Hand-over note after the visit to a specialist maker of arm prostheses, who sells through orthopaedic clinics.

They want a powered partial hand for people who have lost all five digits but kept the palm and wrist. Left hand first, 200 sets a year. It is a premium product: weight, looks and reliability come before price, but tooling must suit the volume.

**Fit**
- A prosthetist builds it into a laminated socket shaped to each stump. One digit must be replaceable later without cutting the socket.
- From mounting to tip: index and ring finger 90 mm, middle 95 mm, little finger 80 mm, thumb 80 mm, each within 4 mm.
- At most 85 mm across the knuckles and 23 mm deep there. No digit wider than 20 mm.
- At most 280 g without socket, battery and controller.

**Use**
- Key grip, and a pinch of thumb against index and middle finger. The thumb must stay put while gripping.
- Open hand to fist within 1 s, unloaded, with a full battery.
- At least 6 N at each fingertip, and 0.5 kg moved by each.
- A 10 kg bag carried on four fingers without drawing current.
- A 30 N shove on the back of any fingertip does no damage.
- With a flat battery the wearer must still get free of what he holds.
- The index finger works a touchscreen.
- About 200 grips a day for three years, with rain, dust and splashes, but no immersion.

**Supply**
The socket holds a lithium pack, 8.4 V full and 6 V empty, good for 5 A. Its controller has one five-way plug of 1 mm pitch for each digit: supply, ground, two logic signals out, one current signal back.

The designer's answer:

**What the hand has to carry**

The stump fills the palm, so everything that moves a digit must fit in the digit or its knuckle. The bag is the first load case: 98 N over four fingers is 25 N each, held with no current. The shove is the second, 30 N on a nail. The third is the moving load, 4.9 N on each fingertip.

The lever is longer than the finger, because the tip should curl as the knuckle bends, and a load on it then works against both joints. With the middle joint turning 1.07 times as fast as the knuckle, the pad of the open middle finger moves 101 mm per radian, and the nail 106 mm. So I need 4.9 × 0.101 = 0.50 N·m to move the payload, and must hold 25 × 0.101 = 2.5 N·m for the bag and 30 × 0.106 = 3.2 N·m for the shove.

**Where the motor goes**

A 10 mm coreless motor with planetary gearhead is 29 mm long. Across the knuckle it breaks the 20 mm width, so it lies along the first phalanx, in a tube of 11.5 mm outside and 10.03 mm bore, pointing back at the knuckle.

A spur or bevel stage at the knuckle could be driven backwards. The motor would then draw current for as long as the bag is carried, which the brief rules out. A worm holds by itself. It sits on the gearhead shaft and walks round a toothed segment fixed in the finger base. Module 0.4 on a 6 mm pitch diameter gives a lead angle of 3.8°. With 25° flanks it locks as long as friction stays above about 0.06, which greased steel should do; vibration has to be tested.

The gearhead's 64:1 and the worm's 25:1 make 1600:1. From 27,500 rpm that is 103°/s, so 90° takes 0.87 s. At 0.6 A the motor gives 1.65 mN·m; × 1600 × 0.73 × 0.29 for the losses leaves about 0.55 N·m. At the 0.8 A limit it is 0.74 N·m. The worm wastes most of the power. I accept that, because holding then costs nothing.

At a pitch radius of 5 mm, full grip puts 148 N on the teeth, and the shove 640 N. Straight-cut teeth would meet the worm in a point. I throat the segment and mill each gap to the worm's form, so they touch along a line. Both are hardened 420 stainless, and the worm is hard-chromed so that unlike faces slide. I estimate 930 MPa on the flanks at the current limit, and 4.6 N·m before a tooth yields; both need a test.

The motor must not feel this thrust. The worm floats on the shaft's flats between two bronze guides. Grip pushes on the front one, a shove on the rear one, which is screwed home on a shoulder. Two plain bushes carry the lugs on a 3 mm hardened axle: even the full 640 N on two bearing lengths of 2.5 mm is only 43 MPa.

**A tip that curls and gives**

A second motor per finger would add 14 g and find no room. A cord pulls the tip one way only. A rigid link works both ways, but passes every knock to the teeth. I use two bowed wires of 1.5 mm spring steel as a crossed four-bar from base to fork. The middle joint runs from 28° to 125° while the knuckle goes from 0° to 90°. The bow of 1.35 mm gives when the tip meets an object. A push on the nail deepens it by 0.6 mm at most, until it lies against an ear on the tube. At full curl the lever on the fork is only 3.9 mm, so the shove loads each wire with about 116 N. Even with the bow at its deepest, 1.95 mm, that makes some 750 MPa, which spring-hard 301 bears, as it yields above 1,000 MPa.

The wire ends are flattened eyes in slits, so each pin is held on both sides. The fork is milled 7075. It turns in bronze bushes on two hardened shoulder screws, which are threaded into an axle across the tube.

**A thumb for two grips**

The thumb uses the same drive. A sixth motor could turn it between key grip and pinch, but adds mass and another locked axis. The other hand can do it, so the swivel is a friction joint with 108° of travel. Four nested disc springs press two bronze washers with 770 N. At a friction of 0.2 and a mean radius of 3.2 mm, two faces hold 1.0 N·m. The thumb's full 12.6 N, turned sideways at up to 66 mm from the swivel, asks 0.83 N·m. The segment's seat is tilted by 20°, so the stroke runs from 20° to 110° and ends on the side of the index finger.

**Joining it to a socket nobody has drawn yet**

A milled palm block would be stiff, but a prosthetist can't shape it. Two frames of 1.21 mm stainless 316 hold the finger bases between them, 14.2 mm apart, and run back as strips with eyelets that he bends and laminates in. The shove's 2.5 N·m at the frame screws becomes 180 N along a strip, or 45 MPa at its 3.3 mm waist. The palm frame also places the thumb until its slotted anchor plate is laminated in.

The fingers stand at 19.8 mm pitch, fanned by 2.5°. Three fingertip sizes on the same drive give the lengths.

**Making 200 sets**

There are 800 to 1000 a year of the main finger parts. That doesn't repay die-casting tools, so housings, bases and forks are machined from 7075, and pins, guides and bushes are turned. The frames are laser-cut. The silicone covers and the small nylon parts are moulded, since their shapes are awkward to cut and small moulds will do. Motors, seals, O-rings, dowels, disc springs and plain screws are bought.

**Leads**

Each finger base has a driver board on its back, which limits the current; the thumb's is on a tab of the palm frame. The two 0.5 mm motor leads run along the tube's upper flank, away from the grip, and cross the knuckle as a free loop in the 0.7 mm between lug and cheek. I estimate that full flexion of a finger takes 18.8 mm of the 20.5 mm free, so the leads are of many fine strands in a strong copper alloy. This loop is what I expect to wear out first.

**Assembly and service**

Seal, front guide, worm and rear guide enter the housing from behind, and the motor from the front; lid and cross axle close it. The segment is dowelled and bonded into the base, the worm is meshed and the axle pushed in. The tip with its springs follows, then the base pins, the cap and the board. Later a finger comes off by four screws and its plug. The thumb comes off by its swivel screw, plug and grommet.

**Against the brief**

- Lengths: met, measured along each digit, and at most 1.9 mm off where 4 mm are allowed. Index and ring 90.5 mm, middle 94.0, little 81.8, thumb 81.9.
- Width across the knuckles: met, 77 mm of 85. Depth: met, 20.5 mm of 23, from the knuckle cap's crown to the lower frame screws' heads. Digit width: met, 17.9 mm of 20, over the pivot screws.
- Mass: met by estimate, 245 g of 280 g, of which the motors are 69 g.
- Closing time: 0.87 s at 8.4 V, by the motor's no-load speed. Friction will take some of the margin, so it is to be tested. At 6 V it is 1.2 s.
- Fingertip force: 0.74 N·m over 0.101 m gives 7.3 N on the open middle finger, more elsewhere, against 6 N. It rests on the estimated losses of gearhead and worm, so it isn't shown until it has been measured.
- Payload: 0.50 N·m, and about 0.01 for the finger's own weight, of 0.55, for strokes of about 2 s. This margin is thin and hangs on the estimated losses; to be tested.
- Bag and shove: 2.5 and 3.2 N·m against an estimated 4.6; to be tested.
- Key grip and pinch: met. As drawn, the thumb reaches the index finger's side at 107.5° of its 110°, and the tips of index and middle finger at 55°. A thumb that stays put: 1.0 N·m against 0.83, which hangs on the washers' friction; to be tested.
- Supply: met, 4.1 A at most of the 5 A. The driver boards work down to 6 V, and each takes the controller's five-way plug of 1 mm pitch.
- Flat battery: missed. From a grip with the thumb the wearer gets free by swivelling the thumb away. A fist closed round a rail needs a screwdriver on each finger's worm, with the cap off and at least 40° of bend. That can tie him to the rail of a moving bus, so before any wearer gets the hand, the socket must have a small reserve battery with which he can open it, and which never opens it unasked, when the main one is flat; to be tested from a tight grip. Its charge, its switch and the way it feeds the controller, without whose signals no digit opens, have to be worked out with the buyer.
- Touchscreen: the index tip is of conductive silicone; to be tested.
- Splashes and dust: the motor is sealed, while the worm room is greased and drains; to be tested. Dust can get in there too and stick to the grease; if a dust test shows wear on the worm, the housing's window needs a wiper.
- Three years of grips: to be tested, leads and worm first.
- Socket fit: the strips bend to suit the stump; to be tried on the first sockets. Exchange of a digit: met, provided the socket leaves its screws and plug within reach.
- Cost: not costed. Seven parts need moulds, whose price has to be set against 200 sets a year before release.

One flaw stays. When opposed and closed on nothing, the thumb's cover comes to rest on the index finger's base just before its stop. An earlier stop would cost the key grip, which closes at 107.5° of the 110°. A hollow in the cover isn't enough, since the tube under it would then meet the knuckle cap. So the swivel's place has to be worked out anew, together with both grips. The model still has this flaw, and doesn't have the reserve battery yet.

design.py (build123d, millimetres) builds the pieces and their assembly, and ends with product, the parts list, where each made piece names the folder of its shop programs. Its other words: bodies: what moves as one, the first standing still; joins: how the copies of a body hold; joints: a tree, each at 0 in the pose drawn; stops: copies that meet at the end of a range; loops: pins that close a linkage; couples: gears, screws, belts and cables; cables: drawn only; order: each copy with the way it comes from, and how far; show: about six seconds of the product at work; stands: false if it is held, hung or bolted down; part_of: the larger machine; yearly: how many are made in a year; spec: the ratings, loads, sizes and flows of such a product; drives: what moves each axis; tools: tool points with their payload. Part 1 of 3:

FILE: design.py
import functools
import math
from bisect import bisect
from itertools import accumulate

from build123d import *


# ---- The hand: x toward the fingertips, y from index to little finger, z out of its back
HEIGHT = 31.3
PITCH, SPREAD = 19.8, 2.5        # frame size S, fingers fanned out
STAGGER = (0, 2.5, -1.5, -7)
FINGERS = ("index", "middle", "ring", "little")
DIGITS = (*FINGERS, "thumb")
LENGTH = {"XS": 81.8, "M": 90.5, "L": 94.0}      # mounting face to tip
BEND, CURL = 12, 41
BEND_RANGE, CURL_RANGE = (0, 90), (27.9, 125.4)
PLAY, BOND, PRESS = 0.04, 0.03, 0.012      # running fit, bonded seat and press fit, on diameter

# ---- Worm drive: 64:1 gearhead and 25:1 worm give 1600:1; lead angle 3.8 degrees, self-locking
# The hard-chromed worm runs in MoS2 grease on a hardened, throated segment, and touches it along 3 to 5.5 mm of line.
# At the current limit the flanks bear 930 MPa at most; a locked digit bears 4.6 N m or more before a tooth yields.
MODULE, TEETH, WORM_PITCH_D, PRESSURE_ANGLE, BACKLASH = 0.4, 25, 6, 25, 0.05
PITCH_R = MODULE * TEETH / 2
CENTRES = PITCH_R + WORM_PITCH_D / 2
LEAD = math.pi * MODULE
LEAD_ANGLE = math.degrees(math.atan(MODULE / WORM_PITCH_D))
WORM_D, WORM_ROOT_D, WORM_L = WORM_PITCH_D + 2 * MODULE, WORM_PITCH_D - 2.5 * MODULE, 5.6
WORM_GAP = LEAD / 2 - 2.5 * MODULE * math.tan(math.radians(PRESSURE_ANGLE))      # width of the groove's floor
JOURNAL_D, WORM_REAR, WORM_FRONT, WORM_RELIEF_D, WORM_RELIEF_END = 3.5, -5.8, 6.1, 2.2, 1
SEGMENT_W, SEGMENT_R, SEGMENT_EDGE, SEGMENT_BACK, SEGMENT_FOOT = 4, 5.6, 0.3, -3.4, -2.6
THROAT_R, GAP_ANGLES = WORM_PITCH_D / 2 - MODULE, [(k + 0.5) * 360 / TEETH for k in range(-3, 9)]
ROOT_W, ROOT_CLEAR, FLANK_SPAN = 0.4, 0.08, (0.12, 6.5)      # span: the flank begins so far up the worm's thread, and runs out toward that radius
DOWEL_D, DOWEL_L, DOWEL_REAR = 2, 4, -6      # ISO 2338; it keys the segment to its seat
MOTOR_D, MOTOR_FACE, GEARHEAD_L, MOTOR_L = 10, 8.2, 12, 29
SHAFT_D, SHAFT_FLATS, SHAFT_END, CARRIER_R = 2, 1.5, 1.4, 3
SHAFT_PLAY, END_PLAY = 0.1, 0.02      # the gearhead's shaft floats in the worm, which the two guides carry alone
GUIDE_D, GUIDE_FLANGE_D, GUIDE_END, SEAL_L = 5, 6.2, 6.5, 1.5
PLUG_THREAD, PLUG_PITCH, PLUG_FRONT, PLUG_SLOT, PLUG_SLOT_DEPTH = 8, 0.5, -4.7, 1.2, 0.5
UNDERCUT_D, UNDERCUT_X = 8.1, (-4.9, -4.1)      # takes the tap's lead, so that the housing's thread is full to its end
PILOT_D, PILOT_PLAY, PILOT_END = 7.5, 0.02, -3.6      # centres the rear guide, and is its shoulder

# ---- Drive housing: the base axis is the origin, the motor lies along x
TUBE_D, BORE_D, BORE_STEP_D = 11.5, 10.03, 9.7
HOUSING_REAR, TUBE_START, GUSSET_END, TUBE_END, BALL_X, RIM_D, DOME_END = -6.5, 7.4, 10, 49.4, 46.9, 11, 52.7
MOUTH_D, MOUTH_X, MOUTH_CONE = 10.4, 44.9, 20      # the O-ring passes the cross holes unsqueezed, and meets the bore on a cone
HEAD_W, LUGS_W, LUG_R, BELLY, GUSSET_TOP, HEAD_FILLET = 9.4, 8.2, 3.2, 3.45, 1.9, 3.3
FLAT_REAR = -3.2                 # from here on the head is as narrow as the lugs, and leaves room for the leads
HEEL, HEEL_Z = (1.2, 2.5), SEGMENT_BACK      # a flat on the lugs that meets the segment's seat at full flexion
WORM_ROOM_D, WEB_X = 7, 3.6
WINDOW_W, WINDOW_REAR, WINDOW_FRONT, WINDOW_TOP, WINDOW_STEP, WINDOW_R = 4.4, -4.9, 6.1, 6, 4.6, 1.2
MIDDLE = (46.7, 8.7)             # the middle axis, 47.5 from the base axis
LEAD_HOLE_X, LEAD_HOLE_D, LEAD_RISE, LEAD_BUSH = 39.2, 2, 30, (1.4, 1.4)      # on the upper flank; bush: bore, length; sealed with silicone
AXLE_D, AXLE_HEAD, AXLE_FLANGE, DRIVER_SLOT = 3, (3.4, 1.3), (4.2, 0.5), (0.8, 0.6)      # slot: width, depth
AXLE_THREAD, AXLE_THREAD_DEPTH, AXLE_NIP = 2, 4.7, 0.05      # the screw on the far side draws the cheeks in by the nip
BUSH_D, BUSH_FLANGE_D = 4, 5
LUG_PLAY = 0.08                  # between each lug bush's flange and its cheek, before the nip; the bushes end flush with the window, clear of the segment
LID_START, ORING_X, ORING_GROOVE = 40.8, 42.6, (8.35, 1.3)
CROSS_AXLE_D, CROSS_AXLE_L = 3, 11.7
EAR_X, EAR_Z, EAR_REACH, EAR_FLAT, EAR_FILLET = (23, 27), (7.15, 8.45), 7.1, 5.7, 2.8      # the springs' bows meet two ears on the tube before they yield

# ---- Links: each flattened eye lies in a slit, so its pin is borne on both sides
WIRE_D, WIRE_Y, BOW_ANGLE = 1.5, 6.55, 5.5
EYE_END, EYE_L, EYE_STRAIGHT = 1.6, 4.3, 5      # from the hole to the wire's end, the flat's length, from the hole to the bow
PIN_D, SLIT = 2, (6.2, 6.9)

# ---- Finger base and knuckle cap
MOUNT, BLOCK_W, BLOCK_BOTTOM, BLOCK_TOP = 11, 10, -1.4, 12.8
BLOCK_FRONT = HOUSING_REAR - 0.1      # the housing's rear face stops here at full extension
BASE_W, GAP_W, CHEEK_STEP_X, CHEEK_OUT, CHEEK_REAR = 13.5, 9.6, 2.3, 5.75, -5.6
SEAT_X = SEGMENT_BACK - 0.02     # the segment's flat is bedded here
BASE_PIN, LOBE_R, PIN_NOSE_D = (5.3, 5.3), 1.9, 1.8
TONGUE_W, SLIT_ROOT, PIN_TAIL_D, PIN_PRESS, PIN_COLLAR_D = 14.6, 3.05, 1.5, 0.02, 2.5
LEDGE_Z, CHIN, NOSE, BASE_FILLET = 0.55, (-6, -4.3, 0.6), (2.9, -3.7), 1.7
SCREW_X, SCREW_Y = -8.7, 3
SCREW_DEPTH = 3.5
LEAD_D, GROOVE_W, GROOVE_DEPTH, GROOVE_Z = 0.5, 1.2, 0.8, 4.6      # the motor's leads, and their groove in the block's side
HEAD_TACK, HOOD_TACK = (5.3, 8.4, 270), (-2.4, 4.6, 160)      # x, z, heading: where the leads are held on the housing, and in the thumb's hood; a finger's groove holds them too
FINGER_LOOP = [(7.4, 3.2, 267), (6.7, 1.4, 226), (5, 0.7, 180), (2.9, 1.7, 142), (-1.6, 4.1, 164)]
THUMB_LOOP = [(8.3, 1.6, 248), (7.1, -0.1, 214), (5.4, -0.5, 171), (3.1, 1.1, 131), (0.3, 3.3, 160)]
BOARD_W, BOARD_H, BOARD_T, BOARD_R, BOARD_RECESS = 9, 13.8, 0.8, 0.5, 0.4
MOTOR_SOCKET, SOCKET_H = (1.5, -4.25), 4.3      # JST SH, two pins
CAP_W, CAP_TOP, CAP_CROWN, CAP_BOTTOM, CAP_REAR, CAP_FRONT, CAP_WALL = 16.4, 15.7, 0.6, -2.6, -6.6, 10.5, 0.75
CAP_LEAN, CAP_DRAFT, CAP_LIP_Z, CAP_NOTCH_Z, CAP_REAR_R, CAP_RIM_R = 5, 0.6, 4.6, 13.3, 1, 0.4
CAP_EDGE = ((1.4, CAP_BOTTOM), (5.8, 1.1), (CAP_FRONT, 3.5))

# ---- Fork and tip: the middle axis is the origin
FORK_W, FORK_GAP, FORK_END, FORK_TOP, FORK_BOTTOM, FORK_R, FORK_RUN_OUT, EYE_R = 16.2, 14.7, 10.5, 5.1, -4.6, 4, 6, 3.2
FORK_CHIN, BRIDGE_X, BRIDGE_R, SLOT_FLOOR = 4.6, 6.9, 2.5, 1.2
SCOOP, CLEVIS_GAP, CLEVIS_START, SLIT_TOP = 6.9, 11.4, 2.6, -0.2      # room for the tube at full curl, and the slits' inner walls
FORK_PIN = (6.6, -2.6)           # its end lies flush in the outside of the cheek
RIVET_D, RIVET_HEAD = 1.2, (1.8, 0.25)      # its tail, and the head that is set on it
SPIGOT_D, SPIGOT_END, CORE_Z, CORE_D, CORE_NOSE_D, CORE_PIN_X, CORE_PIN = 4, 16, -0.8, 6, 4, 13.8, (1, 10)
CORE_END = {"XS": 19.5, "M": 27.5, "L": 27.5}
DEFLECTOR_W = 8.6
PEG_D, PEG_L, PEG_Z = 1.4, 1.4, 3.7
PIVOT_HEAD, RECESS = (5, 0.8), (1.2, 0.65, 0.6)      # recess: width, reach, depth
PIVOT_THREAD_L, PIVOT_RELIEF = 4, (1.4, 0.9)
TIP_DOME, TIP_FULLNESS, TIP_LIFT, NAIL_L, NAIL_Z = 0.5, 2.7, 1.6, 12.8, (3.8, 2.3)      # the dome is a part of the tip's length
TIP_ROWS = [(0, 8.1, -5.2, 5.1, 3, 9), (0.25, 6.9, -5.7, 4.5, 2.8, 2.8), (1, 6.7, -6.3, 4.9, 2.6, 2.3)]
STRETCH = 0.3                    # the soft covers are moulded so much under what they grip

# ---- Sleeve. Rows: x, half width, bottom, top, fullness above and below
SLEEVE_ROWS = [(8, 8, -1.3, 15.3, 2.3, 2.8), (21, 8.1, -0.7, 15.2, 2.3, 3), (29, 8.1, 0.3, 15.1, 2.3, 3.4), (34, 8.1, 0, 14.9, 2.2, 3.6), (42, 7.9, 0.6, 14.5, 2.1, 3.6), (51, 6.9, 1, 14.3, 2, 3)]
SLEEVE_SIDE = [(12.5, -3), (10.2, 17), (46.6, 17), (47.7, 14), (34.4, 1.4), (28.5, -1.6)]
SLEEVE_BROW_R, SLEEVE_LIP_R = 0.8, 6
CHANNEL_W, CHANNEL_Z, LEAD_CHANNEL = 14.7, (3, 9.2), (2.2, 6.8)      # for springs and ears, and for the leads: width, reach

# ---- Frames
SHEET, BEND_R = 1.21, 1.5
EYELET_D, EYELET_HOLE, EYELET_PITCH, EYELET_X, WAIST_R = 8, 4.2, 10, -22, 2.5
BAR_REAR, BAR_FRONT, BAR_END, BAR_R = -11.2, -6.7, 5.4, 0.8
SLOT_X, SLOT_L, SLOT_W, SLOT_Y, M2_CLEAR = -15.3, 6.6, 1.3, 1.35, 2.2
THUMB_ROOT_Y, NECK_W = -2.4, 3.3      # the thumb's strip has one straight bend
TAB_X, TAB_Y, TAB_W, TAB_H = -11.3, 10.2, 7, 9      # an upright tab between index and middle finger carries the thumb's board

# ---- Thumb mount: the swivel axis is z, from the clamp plate's face; x points away from the anchor plate
SWIVEL_AT, ROLL = (-35, -13.5, -3.8), 42
SWIVEL, SWIVEL_RANGE = 32, (-70, 38)      # from the three-finger pinch to the key grip
ANCHOR_H, SWIVEL_TO_FLEX, THUMB_LENGTH = 7, 10.1, 81.9
ANCHOR_Y, ANCHOR_Z, ANCHOR_SLOTS, ANCHOR_SLOT = (-11.2, 6.5), (2.2, 27.2), (4.1, 0.9), (20.6, 9.6, 1.6)      # slot: middle, length, width
STRAP_Z, STRAP_EYELETS = 8.3, (-2.7, 3.6)
STRAP_HOLES, STRAP_SINK_D, STRAP_FLOOR = (-2.7, 2.7), 4.2, 1.3      # the screws' heads lie under the barrel, where a key reaches them with the thumb off
BRACKET_DOWELS, DOWEL_PLAY = ((0, 4.2), (-4, 13)), 0.02      # y, z; they take the twist of a pinch, 80 N each
DOWEL_FLOAT = 0.2                # the second dowel lies in a slot of the anchor plate, with so much room toward the first and away from it
GROMMET_AT, GROMMET_D, GROMMET_LIP, SHEATH_D = (-4.5, 23), 5, (7, 0.8), 1.4      # y, z; its hole passes the motor's plug
CLAMP_T, CLAMP_SCREW, CLAMP_THREAD, CLAMP_CLEAR = 1.52, (-5, 4.4), 2.5, 2.7      # the swivel screw and its disc springs pass between the screws' heads
CLAMP_SCREW_L, CLAMP_DEPTH = 4, 3.2      # the tapped holes end short of the strap screws' counterbores
CLAMP_OUTLINE = [(-7.2, -8.2), (5.2, -8.2), (5.2, 4.4), (-1.6, 7.9), (-7.2, 7.9)]
CLAMP_REACH, CLAMP_CORNER_R = 6.7, 3.5      # the corner on the palm side is cut back, so that the opposed thumb's gusset passes it when flexed
BRACKET_W, BRACKET_END, BARREL_R, BARREL_ROOM, BARREL_Z = 16, 15, 4, 4.2, (4.1, 10.5)
BRACKET_TAPER = [(7.4, 0), (7.4, 6.6), (3.9, 11.8), (3.9, 16)]      # its upper flank: y, z
SWIVEL_HEAD_D, SWIVEL_RECESS = 8, (1.6, 0.8, 1.2)
SWIVEL_D, WASHER_T, KEYED_T = 4, 0.46, 0.76
DISCS, DISC_T, DISC_H = 4, 0.4, 0.45      # nested, they press with 770 N, which holds 1 N m
SWIVEL_HEAD_Z = (0.1, BARREL_Z[0] - KEYED_T - DISC_H - (DISCS - 1) * DISC_T)
FLEX_Z, FLEX, SEAT_TILT = 6.3, 54, 20      # the thumb's seat is tilted, so that its stroke ends on the side of the index finger
FLEX_RANGE = tuple(a + SEAT_TILT for a in BEND_RANGE)

# ---- Thumb base and cover: the flexion axis is the origin
HOOD_W, HOOD_TOP, HOOD_BOTTOM, HOOD_REAR, HOOD_FRONT, HOOD_CHAMFER, HOOD_REAR_R = 14.8, 15, -4.6, -5.85, 8, 0.7, 1
HOOD_EDGE = ((0.6, -3.9), (HOOD_FRONT, 0.9), (6.4, HOOD_TOP + 0.2))
SCALLOP = (-5.3, 0.5, 5, 1)      # x, z, width, depth
HOOD_ROOM_TOP, HOOD_WALL_X, HOOD_STEP, HOOD_ROOM_R = 14.4, -5, (-2.35, 3.3), 1.6      # the housing stops on the wall at full extension
SEAT_SPAN = (-4.3, 4.5)
HOOD_LEAD, HOOD_RELIEF = (3.4, 11), (6, 0.25)      # the leads' hole in the wall: y, z; their room behind the housing: from z, depth
KEY_SLOT_W, KEY_SLOT_Z = 2.4, 9      # a screwdriver reaches the worm through wall and roof
THUMB_TIP = THUMB_LENGTH - ANCHOR_H - SWIVEL_TO_FLEX
THUMB_ROWS = [(12, 7.8, -1.4, 14.9, 2.4, 2.4), (21, 8.1, -0.8, 15.1, 2.4, 2.4), (31, 8.1, 0.5, 15.8, 2.4, 2.4), (41, 8.8, -0.3, 16, 2.5, 2.4), (THUMB_TIP, 8.7, -0.2, 15.7, 2.6, 2.3)]
THUMB_DOME, THUMB_NAIL = 19, [(47, 17), (48.5, 15.1), (51, 14.3), (66, 11.2)]
THUMB_CORE_D, THUMB_CORE_END = 7, 58
THUMB_GROOVE, THUMB_BARB_D = (50.2, 52.2, 6.4), 8.8      # a bead of the cover lies in this groove: from, to, diameter
PAN_HEAD = (4, 1.6)              # ISO 7045 and ISO 14583, M2

MIN_Z = (Align.CENTER, Align.CENTER, Align.MIN)


def sin(a):
    return math.sin(math.radians(a))


def cos(a):
    return math.cos(math.radians(a))


def tan(a):
    return math.tan(math.radians(a))


def polar(r, a):
    return (r * cos(a), r * sin(a))


def swung(p, a):
    """The point (x, z) after a flexion by a."""
    return (p[0] * cos(a) + p[1] * sin(a), p[1] * cos(a) - p[0] * sin(a))


def rect(x0, x1, y0, y1, r=0, mode=Mode.ADD):
    with Locations(((x0 + x1) / 2, (y0 + y1) / 2)):
        return RectangleRounded(x1 - x0, y1 - y0, r, mode=mode) if r else Rectangle(x1 - x0, y1 - y0, mode=mode)


def outline(points):
    with BuildSketch() as s:
        with BuildLine():
            Polyline(*points, close=True)
        make_face()
    return s.sketch


def near(vertices, *points):
    return [min(vertices, key=lambda v: math.dist((v.X, v.Y), p)) for p in points]


def turned(points, axis=Axis.Z):
    """Revolves a half section: (radius, z) about Z, or (x, radius) about X."""
    revolve(Plane.XZ * (points if isinstance(points, Sketch) else outline(points)), axis)


def across(sketch, half, mode=Mode.ADD):
    """Extrudes a side view (x, z) to both sides."""
    extrude(Plane.XZ * sketch, half, both=True, mode=mode)


def along(sketch, x0, x1, mode=Mode.ADD):
    """Extrudes an end view (y, z) from x0 to x1."""
    extrude(Plane.YZ.offset(x0) * sketch, x1 - x0, dir=(1, 0, 0), mode=mode)


def upward(sketch, z0, z1, mode=Mode.ADD):
    extrude(Plane.XY.offset(z0) * sketch, z1 - z0, dir=(0, 0, 1), mode=mode)


def box_sketch(x0, x1, y0, y1, r=0):
    with BuildSketch() as s:
        rect(x0, x1, y0, y1, r)
    return s.sketch


def bore(d, start, way, depth, point=False, mode=Mode.SUBTRACT):
    """A round hole; point: it ends in a 118 degree drill's cone."""
    with Locations(Plane(origin=start, z_dir=way)):
        Cylinder(d / 2, depth, align=MIN_Z, mode=mode)
        if point:
            with Locations((0, 0, depth)):
                Cone(d / 2, 0, 0.3 * d, align=MIN_Z, mode=mode)


def lead_in(d, at, way, size=0.3):
    with Locations(Plane(origin=at, z_dir=way)):
        Cone(d / 2 + size, d / 2, size, align=MIN_Z, mode=Mode.SUBTRACT)


def section(x, half, z0, z1, upper, lower):
    """A rounded outline across x; upper and lower: 2 an ellipse, 5 nearly square."""
    mid, edges = (z0 + z1) / 2, []
    for high, power in ((z1 - mid, upper), (z0 - mid, lower)):
        turns = [k * math.pi / 400 for k in range(401)]
        fine = [Vector(x, half * math.copysign(abs(math.cos(t)) ** (2 / power), math.cos(t)), mid + high * (math.sin(t) ** (2 / power) if 0 < k < 400 else 0)) for k, t in enumerate(turns)]
        run = [0, *accumulate((b - a).length for a, b in zip(fine, fine[1:]))]
        spots = [(bisect(run, s := run[-1] * k / 12) - 1, s) for k in range(1, 12)]
        points = [fine[0], *(fine[i] + (fine[i + 1] - fine[i]) * ((s - run[i]) / (run[i + 1] - run[i])) for i, s in spots), fine[-1]]
        ways = [Vector(0, 0, math.copysign(run[-1] / 12, way * high)) for way in (1, -1)]
        edges.append(Edge.make_spline(points, ways, parameters=list(range(13)), scale=False))
    return Wire(edges)


def body(rows, dome=0, count=16, blunt=2, lift=0):
    """A smooth solid along x through rows; dome rounds its far end over that length, as an ellipse if blunt is 2, to an apex lift above the middle."""
    if dome:
        x, half, z0, z1, *full = rows[-1]
        mid = (z0 + z1) / 2 + lift
        rows = [*rows[:-1], *((x - dome + dome * (1 - f ** blunt) ** (1 / blunt), half * f, mid + (z0 - mid) * f, mid + (z1 - mid) * f, *full)
                              for f in (1, 0.99, 0.96, 0.9, 0.8, 0.65, 0.5, 0.3, 0.12))]
    steps = [math.hypot(b[0] - a[0], max(abs(v - u) for u, v in zip(a[1:4], b[1:4]))) for a, b in zip(rows, rows[1:])]
    rates = [[(v - u) / h for u, v in zip(a, b)] for a, b, h in zip(rows, rows[1:], steps)]
    slopes = [rates[0], *([2 * p * q / (p + q) if p * q > 0 else 0 for p, q in zip(a, b)] for a, b in zip(rates, rates[1:])), rates[-1]]
    wires = []
    for i in range(count):
        s, k = i * sum(steps) / (count - 1), 0
        while k < len(steps) - 1 and s > steps[k]:
            s, k = s - steps[k], k + 1
        t, h = s / steps[k], steps[k]
        wires.append(section(*((1 + 2 * t) * (1 - t) ** 2 * a + t * (1 - t) ** 2 * h * p + t * t * (3 - 2 * t) * b + t * t * (t - 1) * h * q
                               for a, b, p, q in zip(rows[k], rows[k + 1], slopes[k], slopes[k + 1]))))
    return Solid.make_loft(wires)


def arch(width, bottom, top):
    with BuildSketch() as s:
        with BuildLine():
            r = width / 2
            Polyline((-r, top - r), (-r, bottom), (r, bottom), (r, top - r))
            ThreePointArc((r, top - r), (0, top), (-r, top - r))
        make_face()
    return s.sketch


# ---------------------------------------------------------------- Drive, the same in all five digits

def housing_section(radius, width=2 * TUBE_D):
    """End view: a round of that radius on the two lugs, no wider than width."""
    with BuildSketch() as s:
        with Locations((0, CENTRES)):
            Circle(radius)
        rect(-LUGS_W / 2, LUGS_W / 2, HEEL_Z - 0.2, CENTRES)
        z = CENTRES - math.sqrt(radius ** 2 - LUGS_W ** 2 / 4)
        fillet(near(s.vertices(), (LUGS_W / 2, z), (-LUGS_W / 2, z)), HEAD_FILLET)
        Rectangle(width, 4 * TUBE_D, mode=Mode.INTERSECT)
    return s.sketch


def lug_line():
    """Side view of the underside: from the worm's barrel round the lug, along the heel and up the gusset."""
    toe = polar(LUG_R, math.degrees(math.atan2(HEEL_Z, HEEL[0]) - math.acos(LUG_R / math.hypot(HEEL[0], HEEL_Z))))
    with BuildLine() as line:
        FilletPolyline((HOUSING_REAR - 1, BELLY), (-LUG_R, BELLY), (-LUG_R, 0), radius=BASE_FILLET)
        RadiusArc((-LUG_R, 0), toe, -LUG_R)
        Polyline(toe, *((x, HEEL_Z) for x in HEEL), (GUSSET_END + 0.3, GUSSET_TOP))
    return line.wire()


def housing_windows():
    return [(box_sketch(WINDOW_REAR, WINDOW_FRONT, -WINDOW_W / 2, WINDOW_W / 2, WINDOW_R), WINDOW_STEP),
            (box_sketch(WINDOW_REAR, WEB_X, -WINDOW_W / 2, WINDOW_W / 2, WINDOW_R), WINDOW_TOP)]


LEAD_WAY = (0, cos(LEAD_RISE), sin(LEAD_RISE))
CONE_L = (MOUTH_D - BORE_D) / 2 / math.tan(math.radians(MOUTH_CONE))
MOTOR_ROOM = [(MOTOR_FACE, 0), (MOTOR_FACE, BORE_STEP_D / 2), (MOTOR_FACE + 0.5, BORE_STEP_D / 2), (MOTOR_FACE + 0.5, BORE_D / 2),
              (MOUTH_X - CONE_L, BORE_D / 2), (MOUTH_X, MOUTH_D / 2), (TUBE_END, MOUTH_D / 2), (TUBE_END, 0)]


def tube_section(shrink=0):
    """Half section of the tube, which is drawn in toward its rim."""
    r, rim = TUBE_D / 2 - shrink, (TUBE_END, RIM_D / 2 - shrink)
    with BuildSketch() as s:
        with BuildLine():
            Polyline(rim, (TUBE_END, 0), (GUSSET_END, 0), (GUSSET_END, r), (BALL_X, r))
            TangentArc((BALL_X, r), rim, tangent=(1, 0))
        make_face()
    return s.sketch


def ear_section():
    """End view of the tube with its two ears."""
    with BuildSketch() as s:
        with Locations((0, CENTRES)):
            Circle(TUBE_D / 2)
        rect(-TUBE_D, TUBE_D, *EAR_Z)
        fillet(s.vertices().filter_by_position(Axis.X, -EAR_REACH, EAR_REACH), EAR_FILLET)
        with Locations((0, CENTRES)):
            Circle(EAR_REACH, mode=Mode.INTERSECT)
    return s.sketch


def make_drive_housing():
    with BuildPart() as tube:
        turned(tube_section(), Axis.X)
    with BuildPart() as motor_room:
        turned(MOTOR_ROOM, Axis.X)
    with BuildSketch() as under:
        line = lug_line()
        a, b = sorted((line @ 0, line @ 1), key=lambda p: p.X)
        with BuildLine():
            add(line)
            Polyline(a, (a.X, -2 * LUG_R), (b.X, -2 * LUG_R), b)
        make_face()
    with BuildPart() as p:
        along(housing_section(HEAD_W / 2), HOUSING_REAR, FLAT_REAR)
        along(housing_section(HEAD_W / 2, LUGS_W), FLAT_REAR, TUBE_START)
        along(housing_section(TUBE_D / 2), TUBE_START, GUSSET_END)
        across(under.sketch, TUBE_D, Mode.SUBTRACT)
        with Locations((0, 0, CENTRES)):
            add(tube.part)
        along(ear_section(), *EAR_X)
        with Locations((0, 0, CENTRES)):
            add(motor_room.part, mode=Mode.SUBTRACT)
        for d, end in ((GUIDE_D, MOTOR_FACE), (WORM_ROOM_D, WEB_X), (PILOT_D, PILOT_END), (PLUG_THREAD, UNDERCUT_X[0])):
            bore(d, (HOUSING_REAR, 0, CENTRES), (1, 0, 0), end - HOUSING_REAR)
        bore(UNDERCUT_D, (UNDERCUT_X[0], 0, CENTRES), (1, 0, 0), UNDERCUT_X[1] - UNDERCUT_X[0])
        lead_in(GUIDE_D, (WEB_X, 0, CENTRES), (1, 0, 0), 0.2)
        for window, top in housing_windows():
            upward(window, -2 * LUG_R, top, Mode.SUBTRACT)
        bore(BUSH_D, (0, -TUBE_D, 0), (0, 1, 0), 2 * TUBE_D)
        bore(CROSS_AXLE_D, (MIDDLE[0], -TUBE_D, MIDDLE[1]), (0, 1, 0), 2 * TUBE_D)
        bore(LEAD_HOLE_D, (LEAD_HOLE_X, 0, CENTRES), LEAD_WAY, TUBE_D)
        for side in (-1, 1):
            lead_in(BUSH_D, (0, side * LUGS_W / 2, 0), (0, -side, 0), 0.2)
            along(box_sketch(*sorted((side * EAR_FLAT, side * TUBE_D)), 0, EAR_Z[0]), *EAR_X, Mode.SUBTRACT)
    return p.part


def shaft_section(extra=0):
    with BuildSketch() as s:
        Circle((SHAFT_D + extra) / 2)
        Rectangle(2 * SHAFT_D, SHAFT_FLATS + extra, mode=Mode.INTERSECT)
    return s.sketch


def worm_section(extra=0):
    j, r, e = (JOURNAL_D - PLAY) / 2 + extra, WORM_D / 2, WORM_L / 2
    return [(0, WORM_REAR), (j - 0.3, WORM_REAR), (j, WORM_REAR + 0.3), (j, -e), (r, -e), (r, e), (j, e), (j, WORM_FRONT - 0.3), (j - 0.3, WORM_FRONT), (0, WORM_FRONT)]


def driver_slot(end):
    """End view of the slot across a piece's end at that z."""
    with BuildSketch() as s, Locations((0, end)):
        SlotOverall(2 * DRIVER_SLOT[1], DRIVER_SLOT[0], rotation=90)
    return s.sketch


def make_worm():
    """Single start, right hand; it slides on the two flats of the gearhead's shaft.
    Without current a screwdriver turns it by its slot: the thumb's through its hood, a finger's from 40 degrees on with the cap off. A wider grip is freed by swivelling the thumb away."""
    root, out = WORM_ROOT_D / 2, WORM_D / 2 + 0.1
    mouth = WORM_GAP / 2 + (out - root) * math.tan(math.radians(PRESSURE_ANGLE))
    gap = Plane.XZ * outline([(root, -WORM_GAP / 2), (out, -mouth), (out, mouth), (root, WORM_GAP / 2)])
    groove = Solid.sweep(gap.face(), Wire([Edge.make_helix(LEAD, LEAD, WORM_PITCH_D / 2)]), is_frenet=True)
    with BuildPart() as p:
        turned(worm_section())
        for k in range(-3, 3):
            with Locations((0, 0, k * LEAD)):
                add(groove, mode=Mode.SUBTRACT)
        upward(shaft_section(SHAFT_PLAY), WORM_REAR, WORM_FRONT, Mode.SUBTRACT)
        bore(WORM_RELIEF_D, (0, 0, WORM_REAR), (0, 0, 1), WORM_RELIEF_END - WORM_REAR)
        along(driver_slot(WORM_REAR), -JOURNAL_D, JOURNAL_D, Mode.SUBTRACT)
    return p.part


def segment_outline(reach=MODULE * (TEETH + 4) / 2):
    """What is kept of the wheel; its back flat is dowelled to the base, and bedded in retaining compound with the axle in place."""
    return [(SEGMENT_BACK, reach), (SEGMENT_BACK, SEGMENT_FOOT), (reach, SEGMENT_FOOT), (reach, reach)]


def segment_section():
    """Half section (radius, z) of the blank, whose throat wraps the worm."""
    half, lip = SEGMENT_W / 2, math.sqrt(THROAT_R ** 2 - (CENTRES - SEGMENT_R) ** 2)
    upper = [(SEGMENT_R, lip), (SEGMENT_R, half - SEGMENT_EDGE), (SEGMENT_R - SEGMENT_EDGE, half), (0, half)]
    with BuildSketch() as s:
        with BuildLine():
            Polyline(*upper, *((r, -z) for r, z in reversed(upper)))
            ThreePointArc((SEGMENT_R, -lip), (CENTRES - THROAT_R, 0), (SEGMENT_R, lip))
        make_face()
    return s.sketch


def flank_point(x, z, side):
    """The point of a tooth's flank that the worm's thread touches with its own point at x and z; the gap lies on +x."""
    r = math.hypot(CENTRES - x, z)
    y = MODULE / 2 * math.atan2(z, CENTRES - x) + side * ((LEAD / 2 + BACKLASH) / 2 - (r - WORM_PITCH_D / 2) * tan(PRESSURE_ANGLE))
    slope = MODULE / 2 * z / r ** 2 + side * tan(PRESSURE_ANGLE) * (CENTRES - x) / r
    touch = (PITCH_R - x) / slope
    return swung((x, touch), math.degrees((touch - y) / PITCH_R))


def gap_lines(z):
    """Across a gap at z: the floor's radius, and three points on each flank."""
    floor, tip = (CENTRES - math.sqrt((WORM_D / 2 + clear) ** 2 - z ** 2) for clear in (ROOT_CLEAR, 0))
    low, high = tip + FLANK_SPAN[0], (tip + FLANK_SPAN[1]) / 2
    return floor, [[flank_point(x, z, side) for x in (low, (low + high) / 2, high)] for side in (-1, 1)]


def gap_section(z):
    floor, (left, right) = gap_lines(z)
    with BuildSketch(Plane.XY.offset(z)) as s:
        with BuildLine():
            Polyline(left[0], *((floor, z * tan(LEAD_ANGLE) + side * ROOT_W / 2) for side in (-1, 1)), right[0])
            ThreePointArc(*right)
            Line(right[2], left[2])
            ThreePointArc(*left)
        make_face()
    return s.sketch


def make_gear_segment():
    with BuildPart() as gap:
        loft([gap_section(k * (SEGMENT_W + 0.2) / 6) for k in range(-3, 4)])
    with BuildPart() as p:
        turned(segment_section())
        with Locations(*(Rot(0, 0, a) for a in GAP_ANGLES)):
            add(gap.part, mode=Mode.SUBTRACT)
        upward(outline(segment_outline()), -SEGMENT_W, SEGMENT_W, Mode.INTERSECT)
        bore(AXLE_D, (0, 0, -SEGMENT_W), (0, 0, 1), 2 * SEGMENT_W)
        for side in (-1, 1):
            lead_in(AXLE_D, (0, 0, side * SEGMENT_W / 2), (0, 0, -side), 0.2)
        bore(DOWEL_D + BOND, (SEGMENT_BACK, 0, 0), (1, 0, 0), -SEGMENT_BACK)
        lead_in(DOWEL_D + BOND, (SEGMENT_BACK, 0, 0), (1, 0, 0), 0.15)
    return p.part


def make_dowel():
    r = DOWEL_D / 2
    return revolved([(0, 0), (r - 0.2, 0), (r, 0.2), (r, DOWEL_L - 0.2), (r - 0.2, DOWEL_L), (0, DOWEL_L)])


def dowel_hole(place):
    """Reamed square into the segment's seat; place: that of the segment."""
    start, back = (place * Pos(SEAT_X, 0, 0)).position, place.x_axis.direction * -1
    bore(DOWEL_D, start, back, SEAT_X - DOWEL_REAR)
    bore(DOWEL_D - 0.15, start, back, SEAT_X - DOWEL_REAR + 0.5, point=True)


def bush_section(bore_d, d, flange_d, length, flange_t):
    """A flanged bush that is pressed in along +z up to its flange at z = 0."""
    b, r, f = bore_d / 2, (d + PRESS) / 2, flange_d / 2
    return [(b + 0.15, -flange_t), (f, -flange_t), (f, 0), (r, 0), (r, length - 0.3), (r - 0.15, length), (b, length), (b, 0.15 - flange_t)]


FRONT_GUIDE = bush_section(JOURNAL_D, GUIDE_D, GUIDE_FLANGE_D, GUIDE_END - WEB_X, WEB_X - WORM_L / 2 - END_PLAY)
LUG_BUSH = bush_section(AXLE_D, BUSH_D, BUSH_FLANGE_D, (LUGS_W - WINDOW_W) / 2, (GAP_W - LUGS_W) / 2 - LUG_PLAY)
FORK_BUSH = bush_section(AXLE_D, BUSH_D, BUSH_FLANGE_D, (FORK_W - FORK_GAP) / 2, (FORK_GAP - CROSS_AXLE_L) / 2 - 0.05)
PILOT_R, THRUST_X = (PILOT_D - PILOT_PLAY) / 2, -WORM_L / 2 - END_PLAY
REAR_GUIDE = [(JOURNAL_D / 2, HOUSING_REAR), (PLUG_THREAD / 2 - 0.3, HOUSING_REAR), (PLUG_THREAD / 2, HOUSING_REAR + 0.3), (PLUG_THREAD / 2, PLUG_FRONT - 0.25), (PILOT_R, PLUG_FRONT),
              (PILOT_R, PILOT_END), (GUIDE_D / 2, PILOT_END), (GUIDE_D / 2, THRUST_X), (JOURNAL_D / 2 + 0.2, THRUST_X), (JOURNAL_D / 2, THRUST_X - 0.2)]
AXLE_TOP, AXLE_END, AXLE_R = -BASE_W / 2 - AXLE_HEAD[1], BASE_W / 2 - AXLE_NIP, (AXLE_D - BOND) / 2
BASE_AXLE = [(0, AXLE_TOP), (AXLE_HEAD[0] / 2 - 0.3, AXLE_TOP), (AXLE_HEAD[0] / 2, AXLE_TOP + 0.3), (AXLE_HEAD[0] / 2, -BASE_W / 2 - AXLE_FLANGE[1]),
             (AXLE_FLANGE[0] / 2, -BASE_W / 2 - AXLE_FLANGE[1]), (AXLE_FLANGE[0] / 2, -BASE_W / 2), (AXLE_R, -BASE_W / 2), (AXLE_R, AXLE_END - 0.3), (AXLE_R - 0.15, AXLE_END), (0, AXLE_END)]
CROSS_AXLE_R = (CROSS_AXLE_D - BOND) / 2
CROSS_AXLE = [(1, -CROSS_AXLE_L / 2), (CROSS_AXLE_R - 0.08, -CROSS_AXLE_L / 2), (CROSS_AXLE_R, 0.15 - CROSS_AXLE_L / 2),
              (CROSS_AXLE_R, CROSS_AXLE_L / 2 - 0.15), (CROSS_AXLE_R - 0.08, CROSS_AXLE_L / 2), (1, CROSS_AXLE_L / 2)]


def revolved(points):
    with BuildPart() as p:
        turned(points)
    return p.part


def make_front_guide():
    return revolved(FRONT_GUIDE)


def make_rear_guide():
    """Its pilot centres it and is screwed home on the housing's shoulder; the thrust face is dressed to give the worm its end play."""
    with BuildPart() as p:
        turned(REAR_GUIDE)
        with Locations((0, 0, HOUSING_REAR)):
            Box(2 * PLUG_THREAD, PLUG_SLOT, 2 * PLUG_SLOT_DEPTH, mode=Mode.SUBTRACT)
    return p.part


def make_lug_bush():
    return revolved(LUG_BUSH)


def make_base_axle():
    with BuildPart() as p:
        turned(BASE_AXLE)
        along(driver_slot(AXLE_TOP), -AXLE_D, AXLE_D, Mode.SUBTRACT)
        bore(AXLE_THREAD, (0, 0, AXLE_END), (0, 0, -1), AXLE_THREAD_DEPTH)
        bore(1.6, (0, 0, AXLE_END), (0, 0, -1), AXLE_THREAD_DEPTH + 0.7, point=True)
    return p.part


def make_cross_axle():
    """Holds the tube's plug. It is a bonded slip fit, which leaves the thin tube unstrained, and lies captive between its two M2 screws."""
    return revolved(CROSS_AXLE)


def plug_points():
    """Half section (x, radius) of what enters the tube, up to its shoulder on the rim, with the groove for an 8 x 1 O-ring."""
    r, neck, (d, w) = (BORE_D - 0.06) / 2, (MOUTH_D - 0.06) / 2, ORING_GROOVE
    return [(LID_START, 0), (LID_START, r - 0.3), (LID_START + 0.3, r), (ORING_X - w / 2, r), (ORING_X - w / 2, d / 2), (ORING_X + w / 2, d / 2), (ORING_X + w / 2, r),
            (MOUTH_X - 0.3, r), (MOUTH_X + 0.2, neck), (TUBE_END, neck), (TUBE_END, RIM_D / 2)]


def lid_section():
    with BuildSketch() as s:
        with BuildLine():
            Polyline((DOME_END, 0), *plug_points())
            TangentArc((DOME_END, 0), plug_points()[-1], tangent=(0, 1))
        make_face()
    return s.sketch


def thumb_core_section(shrink=0, groove=True):
    """Half section of the thumb's core, or with shrink of the room for it."""
    (a, b, root), rim, nose = THUMB_GROOVE, RIM_D / 2 - shrink, THUMB_CORE_D / 2 - shrink
    start = [(TUBE_END, 0), (TUBE_END, rim)] if shrink else plug_points()
    neck = [(a, root / 2 - shrink), (b, root / 2 - shrink)] if groove else [(a, THUMB_BARB_D / 2)]
    with BuildSketch() as s:
        with BuildLine():
            Polyline((THUMB_CORE_END, 0), *start, (a, rim), *neck, (b, THUMB_BARB_D / 2 - shrink), (THUMB_CORE_END - nose, nose))
            RadiusArc((THUMB_CORE_END - nose, nose), (THUMB_CORE_END, 0), nose)
        make_face()
    return s.sketch


def tube_plug(half_section):
    with BuildPart() as p:
        turned(half_section, Axis.X)
        bore(CROSS_AXLE_D + 0.1, (MIDDLE[0], -TUBE_D, MIDDLE[1] - CENTRES), (0, 1, 0), 2 * TUBE_D)
    return p.part


def make_lid():
    return tube_plug(lid_section())


def make_thumb_core():
    return tube_plug(thumb_core_section())


def make_gear_motor():
    r, face = MOTOR_D / 2, MOTOR_FACE
    with BuildPart() as p:
        turned([(SHAFT_D / 2 + 0.02, face), (r - 0.3, face), (r - 0.3, face + 0.6), (r, face + 0.6), (r, face + GEARHEAD_L - 0.2),
                (r - 0.3, face + GEARHEAD_L - 0.2), (r - 0.3, face + GEARHEAD_L + 0.2), (r, face + GEARHEAD_L + 0.2), (r, face + MOTOR_L - 0.3), (r - 0.3, face + MOTOR_L),
                (0, face + MOTOR_L), (0, face + 4), (CARRIER_R + 0.1, face + 4), (CARRIER_R + 0.1, face + 2.5), (SHAFT_D / 2 + 0.02, face + 2.5)])
        with Locations((0, 0, face + MOTOR_L)), GridLocations(1, 5, 1, 2):
            Box(0.3, 1.2, 1.5, align=MIN_Z)      # terminals
    return p.part


def make_motor_shaft():
    with BuildPart() as p:
        upward(shaft_section(), SHAFT_END, WORM_FRONT + 0.2)
        bore(SHAFT_D, (0, 0, WORM_FRONT + 0.2), (0, 0, 1), MOTOR_FACE + 3 - WORM_FRONT, mode=Mode.ADD)
        bore(2 * CARRIER_R, (0, 0, MOTOR_FACE + 2.52), (0, 0, 1), 1.46, mode=Mode.ADD)      # the gearhead's last carrier
    return p.part


def make_shaft_seal():
    r, s = GUIDE_D / 2, SHAFT_D / 2
    return revolved([(s, 0), (r, 0), (r, SEAL_L), (r - 0.5, SEAL_L), (r - 0.5, 0.6), (s + 0.4, 0.6), (s + 0.4, SEAL_L - 0.3), (s, SEAL_L - 0.3)])


def make_lead_bush():
    d, length = LEAD_BUSH
    return revolved([(d / 2, 0), (LEAD_HOLE_D / 2, 0), (LEAD_HOLE_D / 2, length), (d / 2, length)])


def make_o_ring():
    with BuildPart() as p:
        Torus(4.5, 0.5)
    return p.part


def make_driver_board():
    with BuildPart() as p:
        upward(box_sketch(-BOARD_W / 2, BOARD_W / 2, -BOARD_H / 2, BOARD_H / 2, BOARD_R), 0, BOARD_T)
    return p.part


# ---------------------------------------------------------------- Finger

LOBE_TOP, LOBE_FRONT = (Vector(BASE_PIN) + Vector(polar(LOBE_R, a)) for a in (120, -22))
BOARD_Z = (BLOCK_TOP + BLOCK_BOTTOM) / 2


def base_side():
    """Side view: the mounting block, and the cheeks that carry the axle and the springs' pins."""
    chin = [(CHIN[0], BLOCK_BOTTOM), (CHIN[1], CAP_BOTTOM), (CHIN[2], CAP_BOTTOM)]
    with BuildSketch() as s:
        with BuildLine():
            Polyline(LOBE_TOP, (BLOCK_FRONT, LEDGE_Z), (BLOCK_FRONT, BLOCK_TOP), (-MOUNT, BLOCK_TOP), (-MOUNT, BLOCK_BOTTOM), *chin, NOSE, LOBE_FRONT)
            RadiusArc(LOBE_FRONT, LOBE_TOP, -LOBE_R)
        make_face()
        fillet(near(s.vertices(), (BLOCK_FRONT, LEDGE_Z), *chin), BASE_FILLET)
        fillet(near(s.vertices(), NOSE), 0.6)
    return s.sketch


def tongue_line():
    """Side view of the step that the spring swings past: up the cheek, and round the underside of the lobe."""
    under = (BASE_PIN[0], BASE_PIN[1] - LOBE_R)
    with BuildLine() as line:
        FilletPolyline((CHEEK_STEP_X, 2 * NOSE[1]), (CHEEK_STEP_X, under[1]), under, radius=BASE_FILLET)
        RadiusArc(under, LOBE_FRONT, -LOBE_R)
        Line(LOBE_FRONT, LOBE_FRONT + (LOBE_FRONT - Vector(NOSE)) / 4)
    return line.wire()


def board_recess():
    return box_sketch(-BOARD_W / 2 - 0.1, BOARD_W / 2 + 0.1, BLOCK_BOTTOM - 5, BLOCK_TOP + 5)


def make_finger_base():
    far, line = 2 * MOUNT, tongue_line()
    low, high = sorted((line @ 0, line @ 1), key=lambda p: p.Y)
    with BuildSketch() as swept:
        with BuildLine():
            add(line)
            Polyline(low, (far, low.Y), (far, high.Y), high)
        make_face()
    with BuildPart() as p:
        across(base_side(), TONGUE_W / 2)
        along(box_sketch(-GAP_W / 2, GAP_W / 2, -far, far), SEAT_X, far, Mode.SUBTRACT)
        for y0, y1, x0, x1 in ((*SLIT, SLIT_ROOT, far), (BASE_W / 2, far, -far, CHEEK_STEP_X), (BLOCK_W / 2, far, -far, CHEEK_REAR)):
            along(box_sketch(y0, y1, -far, far), x0, x1, Mode.SUBTRACT)
            along(box_sketch(-y1, -y0, -far, far), x0, x1, Mode.SUBTRACT)
        along(board_recess(), -far, BOARD_RECESS - MOUNT, Mode.SUBTRACT)
        along(box_sketch(BLOCK_W / 2 - GROOVE_DEPTH, BLOCK_W, GROOVE_Z - GROOVE_W / 2, GROOVE_Z + GROOVE_W / 2), -far, BLOCK_FRONT, Mode.SUBTRACT)
        bore(AXLE_D, (0, -far, 0), (0, 1, 0), 2 * far)
        dowel_hole(Location())
        for side in (-1, 1):
            extrude(Plane.XZ.offset(-side * CHEEK_OUT) * swept.sketch, far, dir=(0, side, 0), mode=Mode.SUBTRACT)
            for d, floor in ((PIN_TAIL_D, 0), (PIN_COLLAR_D, WIRE_Y)):
                bore(d, (BASE_PIN[0], side * floor, BASE_PIN[1]), (0, side, 0), far)
        for z, way in ((BLOCK_TOP, -1), (BLOCK_BOTTOM, 1)):
            for y in (-SCREW_Y, SCREW_Y):
                bore(2, (SCREW_X, y, z), (0, 0, way), SCREW_DEPTH)
                bore(1.6, (SCREW_X, y, z), (0, 0, way), SCREW_DEPTH + 0.8, point=True)
    return p.part


def cap_section(wall, crown):
    """End view of the cap, or with a wall of the room in it; its sides spread downward, for draft."""
    r = CAP_W / 2 - wall - (CAP_TOP - CAP_W / 2 - CAP_BOTTOM) * sin(CAP_DRAFT)
    top, low = CAP_TOP + crown - wall, CAP_BOTTOM - 1 - wall
    (y, z), foot = Vector(polar(r, CAP_DRAFT)).to_tuple()[:2], CAP_W / 2 - wall + (CAP_BOTTOM - low) * sin(CAP_DRAFT)
    with BuildSketch() as s:
        with BuildLine():
            Polyline((-y, top - r + z), (-foot, low), (foot, low), (y, top - r + z))
            ThreePointArc((y, top - r + z), (0, top), (-y, top - r + z))
        make_face()
    return s.sketch


def cap_body(wall=0):
    """The cap's outside, or with a wall the room in it: an arch that is crowned along the finger."""
    low, high = CAP_BOTTOM - 2, CAP_TOP + 2
    rear = [(CAP_REAR + wall + (z - CAP_BOTTOM) * sin(CAP_DRAFT), z) for z in (high, low)]
    front = [(CAP_FRONT + wall - (z - CAP_EDGE[2][1]) * sin(CAP_LEAN), z) for z in (low, high)]
    with BuildPart() as p:
        loft([Plane.YZ.offset(x) * cap_section(wall, crown) for x, crown in ((CAP_REAR - 1, -CAP_CROWN / 3), ((CAP_REAR + CAP_FRONT) / 2, CAP_CROWN), (CAP_FRONT + 2, -CAP_CROWN / 2))])
        across(outline(rear + front), CAP_W, Mode.INTERSECT)
        for end, radius in ((0, CAP_REAR_R - wall / 2), (-1, CAP_RIM_R))[:1 if wall else 2]:
            fillet(p.faces().sort_by(Axis.X)[end].edges().sort_by(Axis.Z)[1:], radius)
    return p.part


CAP_HOLES = [(AXLE_HEAD[0] + 0.1, (0, 0), -1), (PAN_HEAD[0] + 0.2, (0, 0), 1), *((PIN_NOSE_D + 0.15, BASE_PIN, side) for side in (-1, 1))]


def cap_shell():
    with BuildSketch() as under:
        with BuildLine():
            Polyline(CAP_EDGE[2], (CAP_FRONT + 2, CAP_EDGE[2][1] + 0.5), (CAP_FRONT + 2, 3 * CAP_BOTTOM), (CAP_REAR - 1, 3 * CAP_BOTTOM), (CAP_REAR - 1, CAP_BOTTOM), CAP_EDGE[0])
            ThreePointArc(*CAP_EDGE)
        make_face()
    with BuildSketch() as notch:
        rect(-BLOCK_W / 2 - 0.1, BLOCK_W / 2 + 0.1, 0, CAP_NOTCH_Z, 1.5)
        rect(-BASE_W / 2, BASE_W / 2, 2 * CAP_BOTTOM, CAP_LIP_Z, CAP_RIM_R)
    with BuildPart() as p:
        add(cap_body())
        add(cap_body(CAP_WALL), mode=Mode.SUBTRACT)
        across(under.sketch, CAP_W, Mode.SUBTRACT)
        along(notch.sketch, CAP_REAR - 1, CAP_REAR + CAP_WALL + 0.8, Mode.SUBTRACT)
    return p.part

def make_knuckle_cap():
    """Its sides spring over the ends of axle and pins."""
    with BuildPart() as p:
        add(cap_shell())
        for d, (x, z), side in CAP_HOLES:
            bore(d, (x, 0, z), (0, side, 0), CAP_W)
    return p.part


PIN_R, COLLAR_R, TAIL_R, RIVET_R = (PIN_D - BOND) / 2, (PIN_COLLAR_D - BOND) / 2, (PIN_TAIL_D + PIN_PRESS) / 2, (RIVET_D - BOND) / 2
PIN_START, PIN_END = GAP_W / 2 + 0.05, -AXLE_TOP
BASE_PIN_SECTION = [(0, PIN_START), (TAIL_R - 0.1, PIN_START), (TAIL_R, PIN_START + 0.2), (TAIL_R, SLIT[0]), (PIN_R, SLIT[0]), (PIN_R, SLIT[1]), (COLLAR_R, SLIT[1]), (COLLAR_R, TONGUE_W / 2),
                    (PIN_NOSE_D / 2, TONGUE_W / 2), (PIN_NOSE_D / 2, PIN_END - 0.4), (PIN_NOSE_D / 2 - 0.4, PIN_END), (0, PIN_END)]
FORK_PIN_SECTION = [(0, CLEVIS_GAP / 2 - RIVET_HEAD[1]), (RIVET_HEAD[0] / 2, CLEVIS_GAP / 2 - RIVET_HEAD[1]), (RIVET_HEAD[0] / 2, CLEVIS_GAP / 2),
                    (RIVET_R, CLEVIS_GAP / 2), (RIVET_R, SLIT[0]), (PIN_R, SLIT[0]), (PIN_R, FORK_W / 2), (0, FORK_W / 2)]
SHOULDER_L = (FORK_W - CROSS_AXLE_L) / 2 + 0.05
PIVOT_SCREW = [(0, -PIVOT_THREAD_L), (0.7, -PIVOT_THREAD_L), (1, 0.3 - PIVOT_THREAD_L), (1, -PIVOT_RELIEF[1]), (PIVOT_RELIEF[0] / 2, -PIVOT_RELIEF[1]),
               (PIVOT_RELIEF[0] / 2, 0), ((AXLE_D - PLAY) / 2, 0), ((AXLE_D - PLAY) / 2, SHOULDER_L),
               (PIVOT_HEAD[0] / 2, SHOULDER_L), (PIVOT_HEAD[0] / 2, SHOULDER_L + PIVOT_HEAD[1] - 0.3), (PIVOT_HEAD[0] / 2 - 0.3, SHOULDER_L + PIVOT_HEAD[1]), (0, SHOULDER_L + PIVOT_HEAD[1])]


def make_base_pin():
    """Hardened. Its tail is pressed into the cheek up to the journal's shoulder, which leaves the eye free; its collar fills the tongue's hole."""
    return revolved(BASE_PIN_SECTION)


def make_fork_pin():
    """A shoulder rivet: the journal lies in cheek and eye, and only the slit's inner wall is gripped between shoulder and head."""
    return revolved(FORK_PIN_SECTION)


def make_fork_bush():
    return revolved(FORK_BUSH)


def lobed_recess(face, way, width, reach, depth):
    with BuildSketch() as s, PolarLocations(reach / 2, 3):
        SlotCenterToCenter(reach, width)
    upward(s.sketch, *sorted((face, face + way * depth)), Mode.SUBTRACT)


def make_pivot_screw():
    """Shoulder screw M2, hardened and tempered to 35 HRC, with a ground shoulder."""
    with BuildPart() as p:
        turned(PIVOT_SCREW)
        lobed_recess(SHOULDER_L + PIVOT_HEAD[1], -1, *RECESS)
    return p.part


def fork_section():
    """End view of the back's two blends, which run out toward the eyes."""
    with BuildSketch() as s:
        rect(-FORK_W / 2, FORK_W / 2, -4 * FORK_TOP, 0)
        fillet(s.vertices().group_by(Axis.Y)[-1], FORK_R)
    return s.sketch


def fork_side():
    """Side view: the eye, the chin under the spring's pin, and the ramp up to the bridge."""
    top, low = polar(EYE_R, 100), polar(EYE_R, 255)
    ramp = [(FORK_END, FORK_TOP), (BRIDGE_X - 0.9, FORK_TOP), (BRIDGE_X - 2.6, EYE_R + 0.8), top]
    chin = [low, (FORK_CHIN, FORK_BOTTOM), (FORK_END, FORK_BOTTOM)]
    with BuildSketch() as s:
        with BuildLine():
            Polyline(*chin, *ramp)
            ThreePointArc(top, (-EYE_R, 0), low)
        make_face()
        fillet(near(s.vertices(), ramp[2]), 2 * EYE_R)
    return s.sketch


def fork_slot():
    return box_sketch(-4 * EYE_R, BRIDGE_X, -FORK_GAP / 2, FORK_GAP / 2, BRIDGE_R)


SCOOP_TILT = round(CURL_RANGE[1]) - 90


def scoop(reach):
    """Side view of the room that the tube takes when the finger is fully curled."""
    return outline([swung(p, -SCOOP_TILT) for p in ((reach, -15), (reach, 15), (-15, 15), (-15, -15))])


def make_fork():
    with BuildPart() as p:
        across(fork_side(), FORK_W / 2)
        extrude(Pos(FORK_END, 0, FORK_TOP) * Rot(0, FORK_RUN_OUT, 0) * Plane.YZ.location * fork_section(), 2 * FORK_END, both=True, mode=Mode.INTERSECT)
        upward(fork_slot(), SLOT_FLOOR, 2 * FORK_TOP, Mode.SUBTRACT)
        across(scoop(CLEVIS_START), FORK_GAP / 2, Mode.SUBTRACT)
        across(scoop(SCOOP), CLEVIS_GAP / 2, Mode.SUBTRACT)
        bore(SPIGOT_D - PLAY, (FORK_END, 0, CORE_Z), (1, 0, 0), SPIGOT_END - FORK_END, mode=Mode.ADD)
        chamfer(p.faces().sort_by(Axis.X)[-1].edges(), 0.3)
        for d, (x, z) in ((BUSH_D, (0, 0)), (RIVET_D, FORK_PIN), (CORE_PIN[0], (CORE_PIN_X, CORE_Z))):
            bore(d, (x, -FORK_W, z), (0, 1, 0), 2 * FORK_W)
        for side in (-1, 1):
            along(box_sketch(*sorted(side * y for y in SLIT), 2 * FORK_BOTTOM, SLIT_TOP), 0, FORK_END, Mode.SUBTRACT)
            bore(PIN_D, (FORK_PIN[0], side * WIRE_Y, FORK_PIN[1]), (0, side, 0), FORK_W)
        bore(PEG_D + 0.1, (BRIDGE_X - 1, 0, PEG_Z), (1, 0, 0), PEG_L + 1.2, point=True)
    return p.part


def deflector_side():
    with BuildSketch() as s:
        with BuildLine():
            inner = [(BRIDGE_X - 0.55, 2.8), (5.7, 3.95), (5, 4.8)]
            Polyline(inner[2], (inner[2][0], FORK_TOP + 0.4), (BRIDGE_X, FORK_TOP), (BRIDGE_X, inner[0][1]), inner[0])
            ThreePointArc(*inner)
        make_face()
    return s.sketch


def make_deflector():
    """Wipes over the lid's dome, and keeps cloth out of the middle joint."""
    with BuildPart() as p:
        across(deflector_side(), DEFLECTOR_W / 2)
        bore(PEG_D, (BRIDGE_X, 0, PEG_Z), (1, 0, 0), PEG_L, mode=Mode.ADD)
    return p.part


SPRING_ENDS = (Vector(BASE_PIN), Vector(swung(tuple(Vector(MIDDLE) + Vector(swung(FORK_PIN, CURL))), BEND)))
SPRING_L = (SPRING_ENDS[1] - SPRING_ENDS[0]).length
SPRING_SLOPE = math.degrees(math.atan2(SPRING_ENDS[0].Y - SPRING_ENDS[1].Y, SPRING_ENDS[1].X - SPRING_ENDS[0].X))
BOW_R = (SPRING_L / 2 - EYE_STRAIGHT * cos(BOW_ANGLE)) / sin(BOW_ANGLE)


def make_bow_spring():
    """A wire with a bow of 1.35 mm, which gives when the tip meets an object; its ends are swaged flat, drilled and reamed.
    A push on the nail deepens the bow by 0.6 mm at most, until it lies against the tube's ear: so the pair bears 75 N there."""
    start, neck = polar(EYE_STRAIGHT, BOW_ANGLE), EYE_L - EYE_END
    with BuildSketch() as flat:
        SlotOverall(1.96 * WIRE_D, 0.4 * WIRE_D)
    with BuildSketch() as wire:
        Circle(WIRE_D / 2)
    station = lambda s: Plane(origin=polar(s, BOW_ANGLE), x_dir=polar(1, BOW_ANGLE + 90), z_dir=polar(1, BOW_ANGLE))
    with BuildPart() as p:
        extrude(station(-EYE_END) * flat.sketch, EYE_L)
        loft([station(neck) * flat.sketch, station(neck + 1.2 * WIRE_D) * wire.sketch])
        extrude(station(neck + 1.2 * WIRE_D) * wire.sketch, EYE_STRAIGHT - neck - 1.2 * WIRE_D)
        Cylinder(PIN_D / 2, WIRE_D, mode=Mode.SUBTRACT)
        mirror(about=Plane.YZ.offset(SPRING_L / 2))
        revolve(station(EYE_STRAIGHT) * wire.sketch, Axis((SPRING_L / 2, start[1] - BOW_R * cos(BOW_ANGLE), 0), (0, 0, -1)), 2 * BOW_ANGLE)
    return p.part


def core_section(size, shrink=0):
    """Half section (x, radius) of a tip's core, or with shrink of the room for it."""
    end, r, nose = CORE_END[size], CORE_D / 2 - shrink, CORE_NOSE_D / 2 - shrink
    socket = [(SPIGOT_END + 0.7, 0), (SPIGOT_END + 0.7, SPIGOT_D / 2 - 0.1), (SPIGOT_END + 0.2, SPIGOT_D / 2 - 0.1), (SPIGOT_END + 0.2, SPIGOT_D / 2),
              (FORK_END + 0.2, SPIGOT_D / 2), (FORK_END, SPIGOT_D / 2 + 0.2), (FORK_END, r - 0.5), (FORK_END + 0.6, r)]
    with BuildSketch() as s:
        with BuildLine():
            Polyline((end, 0), *([(FORK_END - 1, 0), (FORK_END - 1, r)] if shrink else socket), (SPIGOT_END, r), (end - nose, nose))
            RadiusArc((end - nose, nose), (end, 0), nose)
        make_face()
    return s.sketch


def tip_core(size):
    with BuildPart() as p:
        turned(core_section(size), Axis.X)
        bore(CORE_PIN[0], (CORE_PIN_X, -CORE_D, 0), (0, 1, 0), 2 * CORE_D)
    return p.part


def make_tip_core():
    return tip_core("M")


def make_short_tip_core():
    return tip_core("XS")
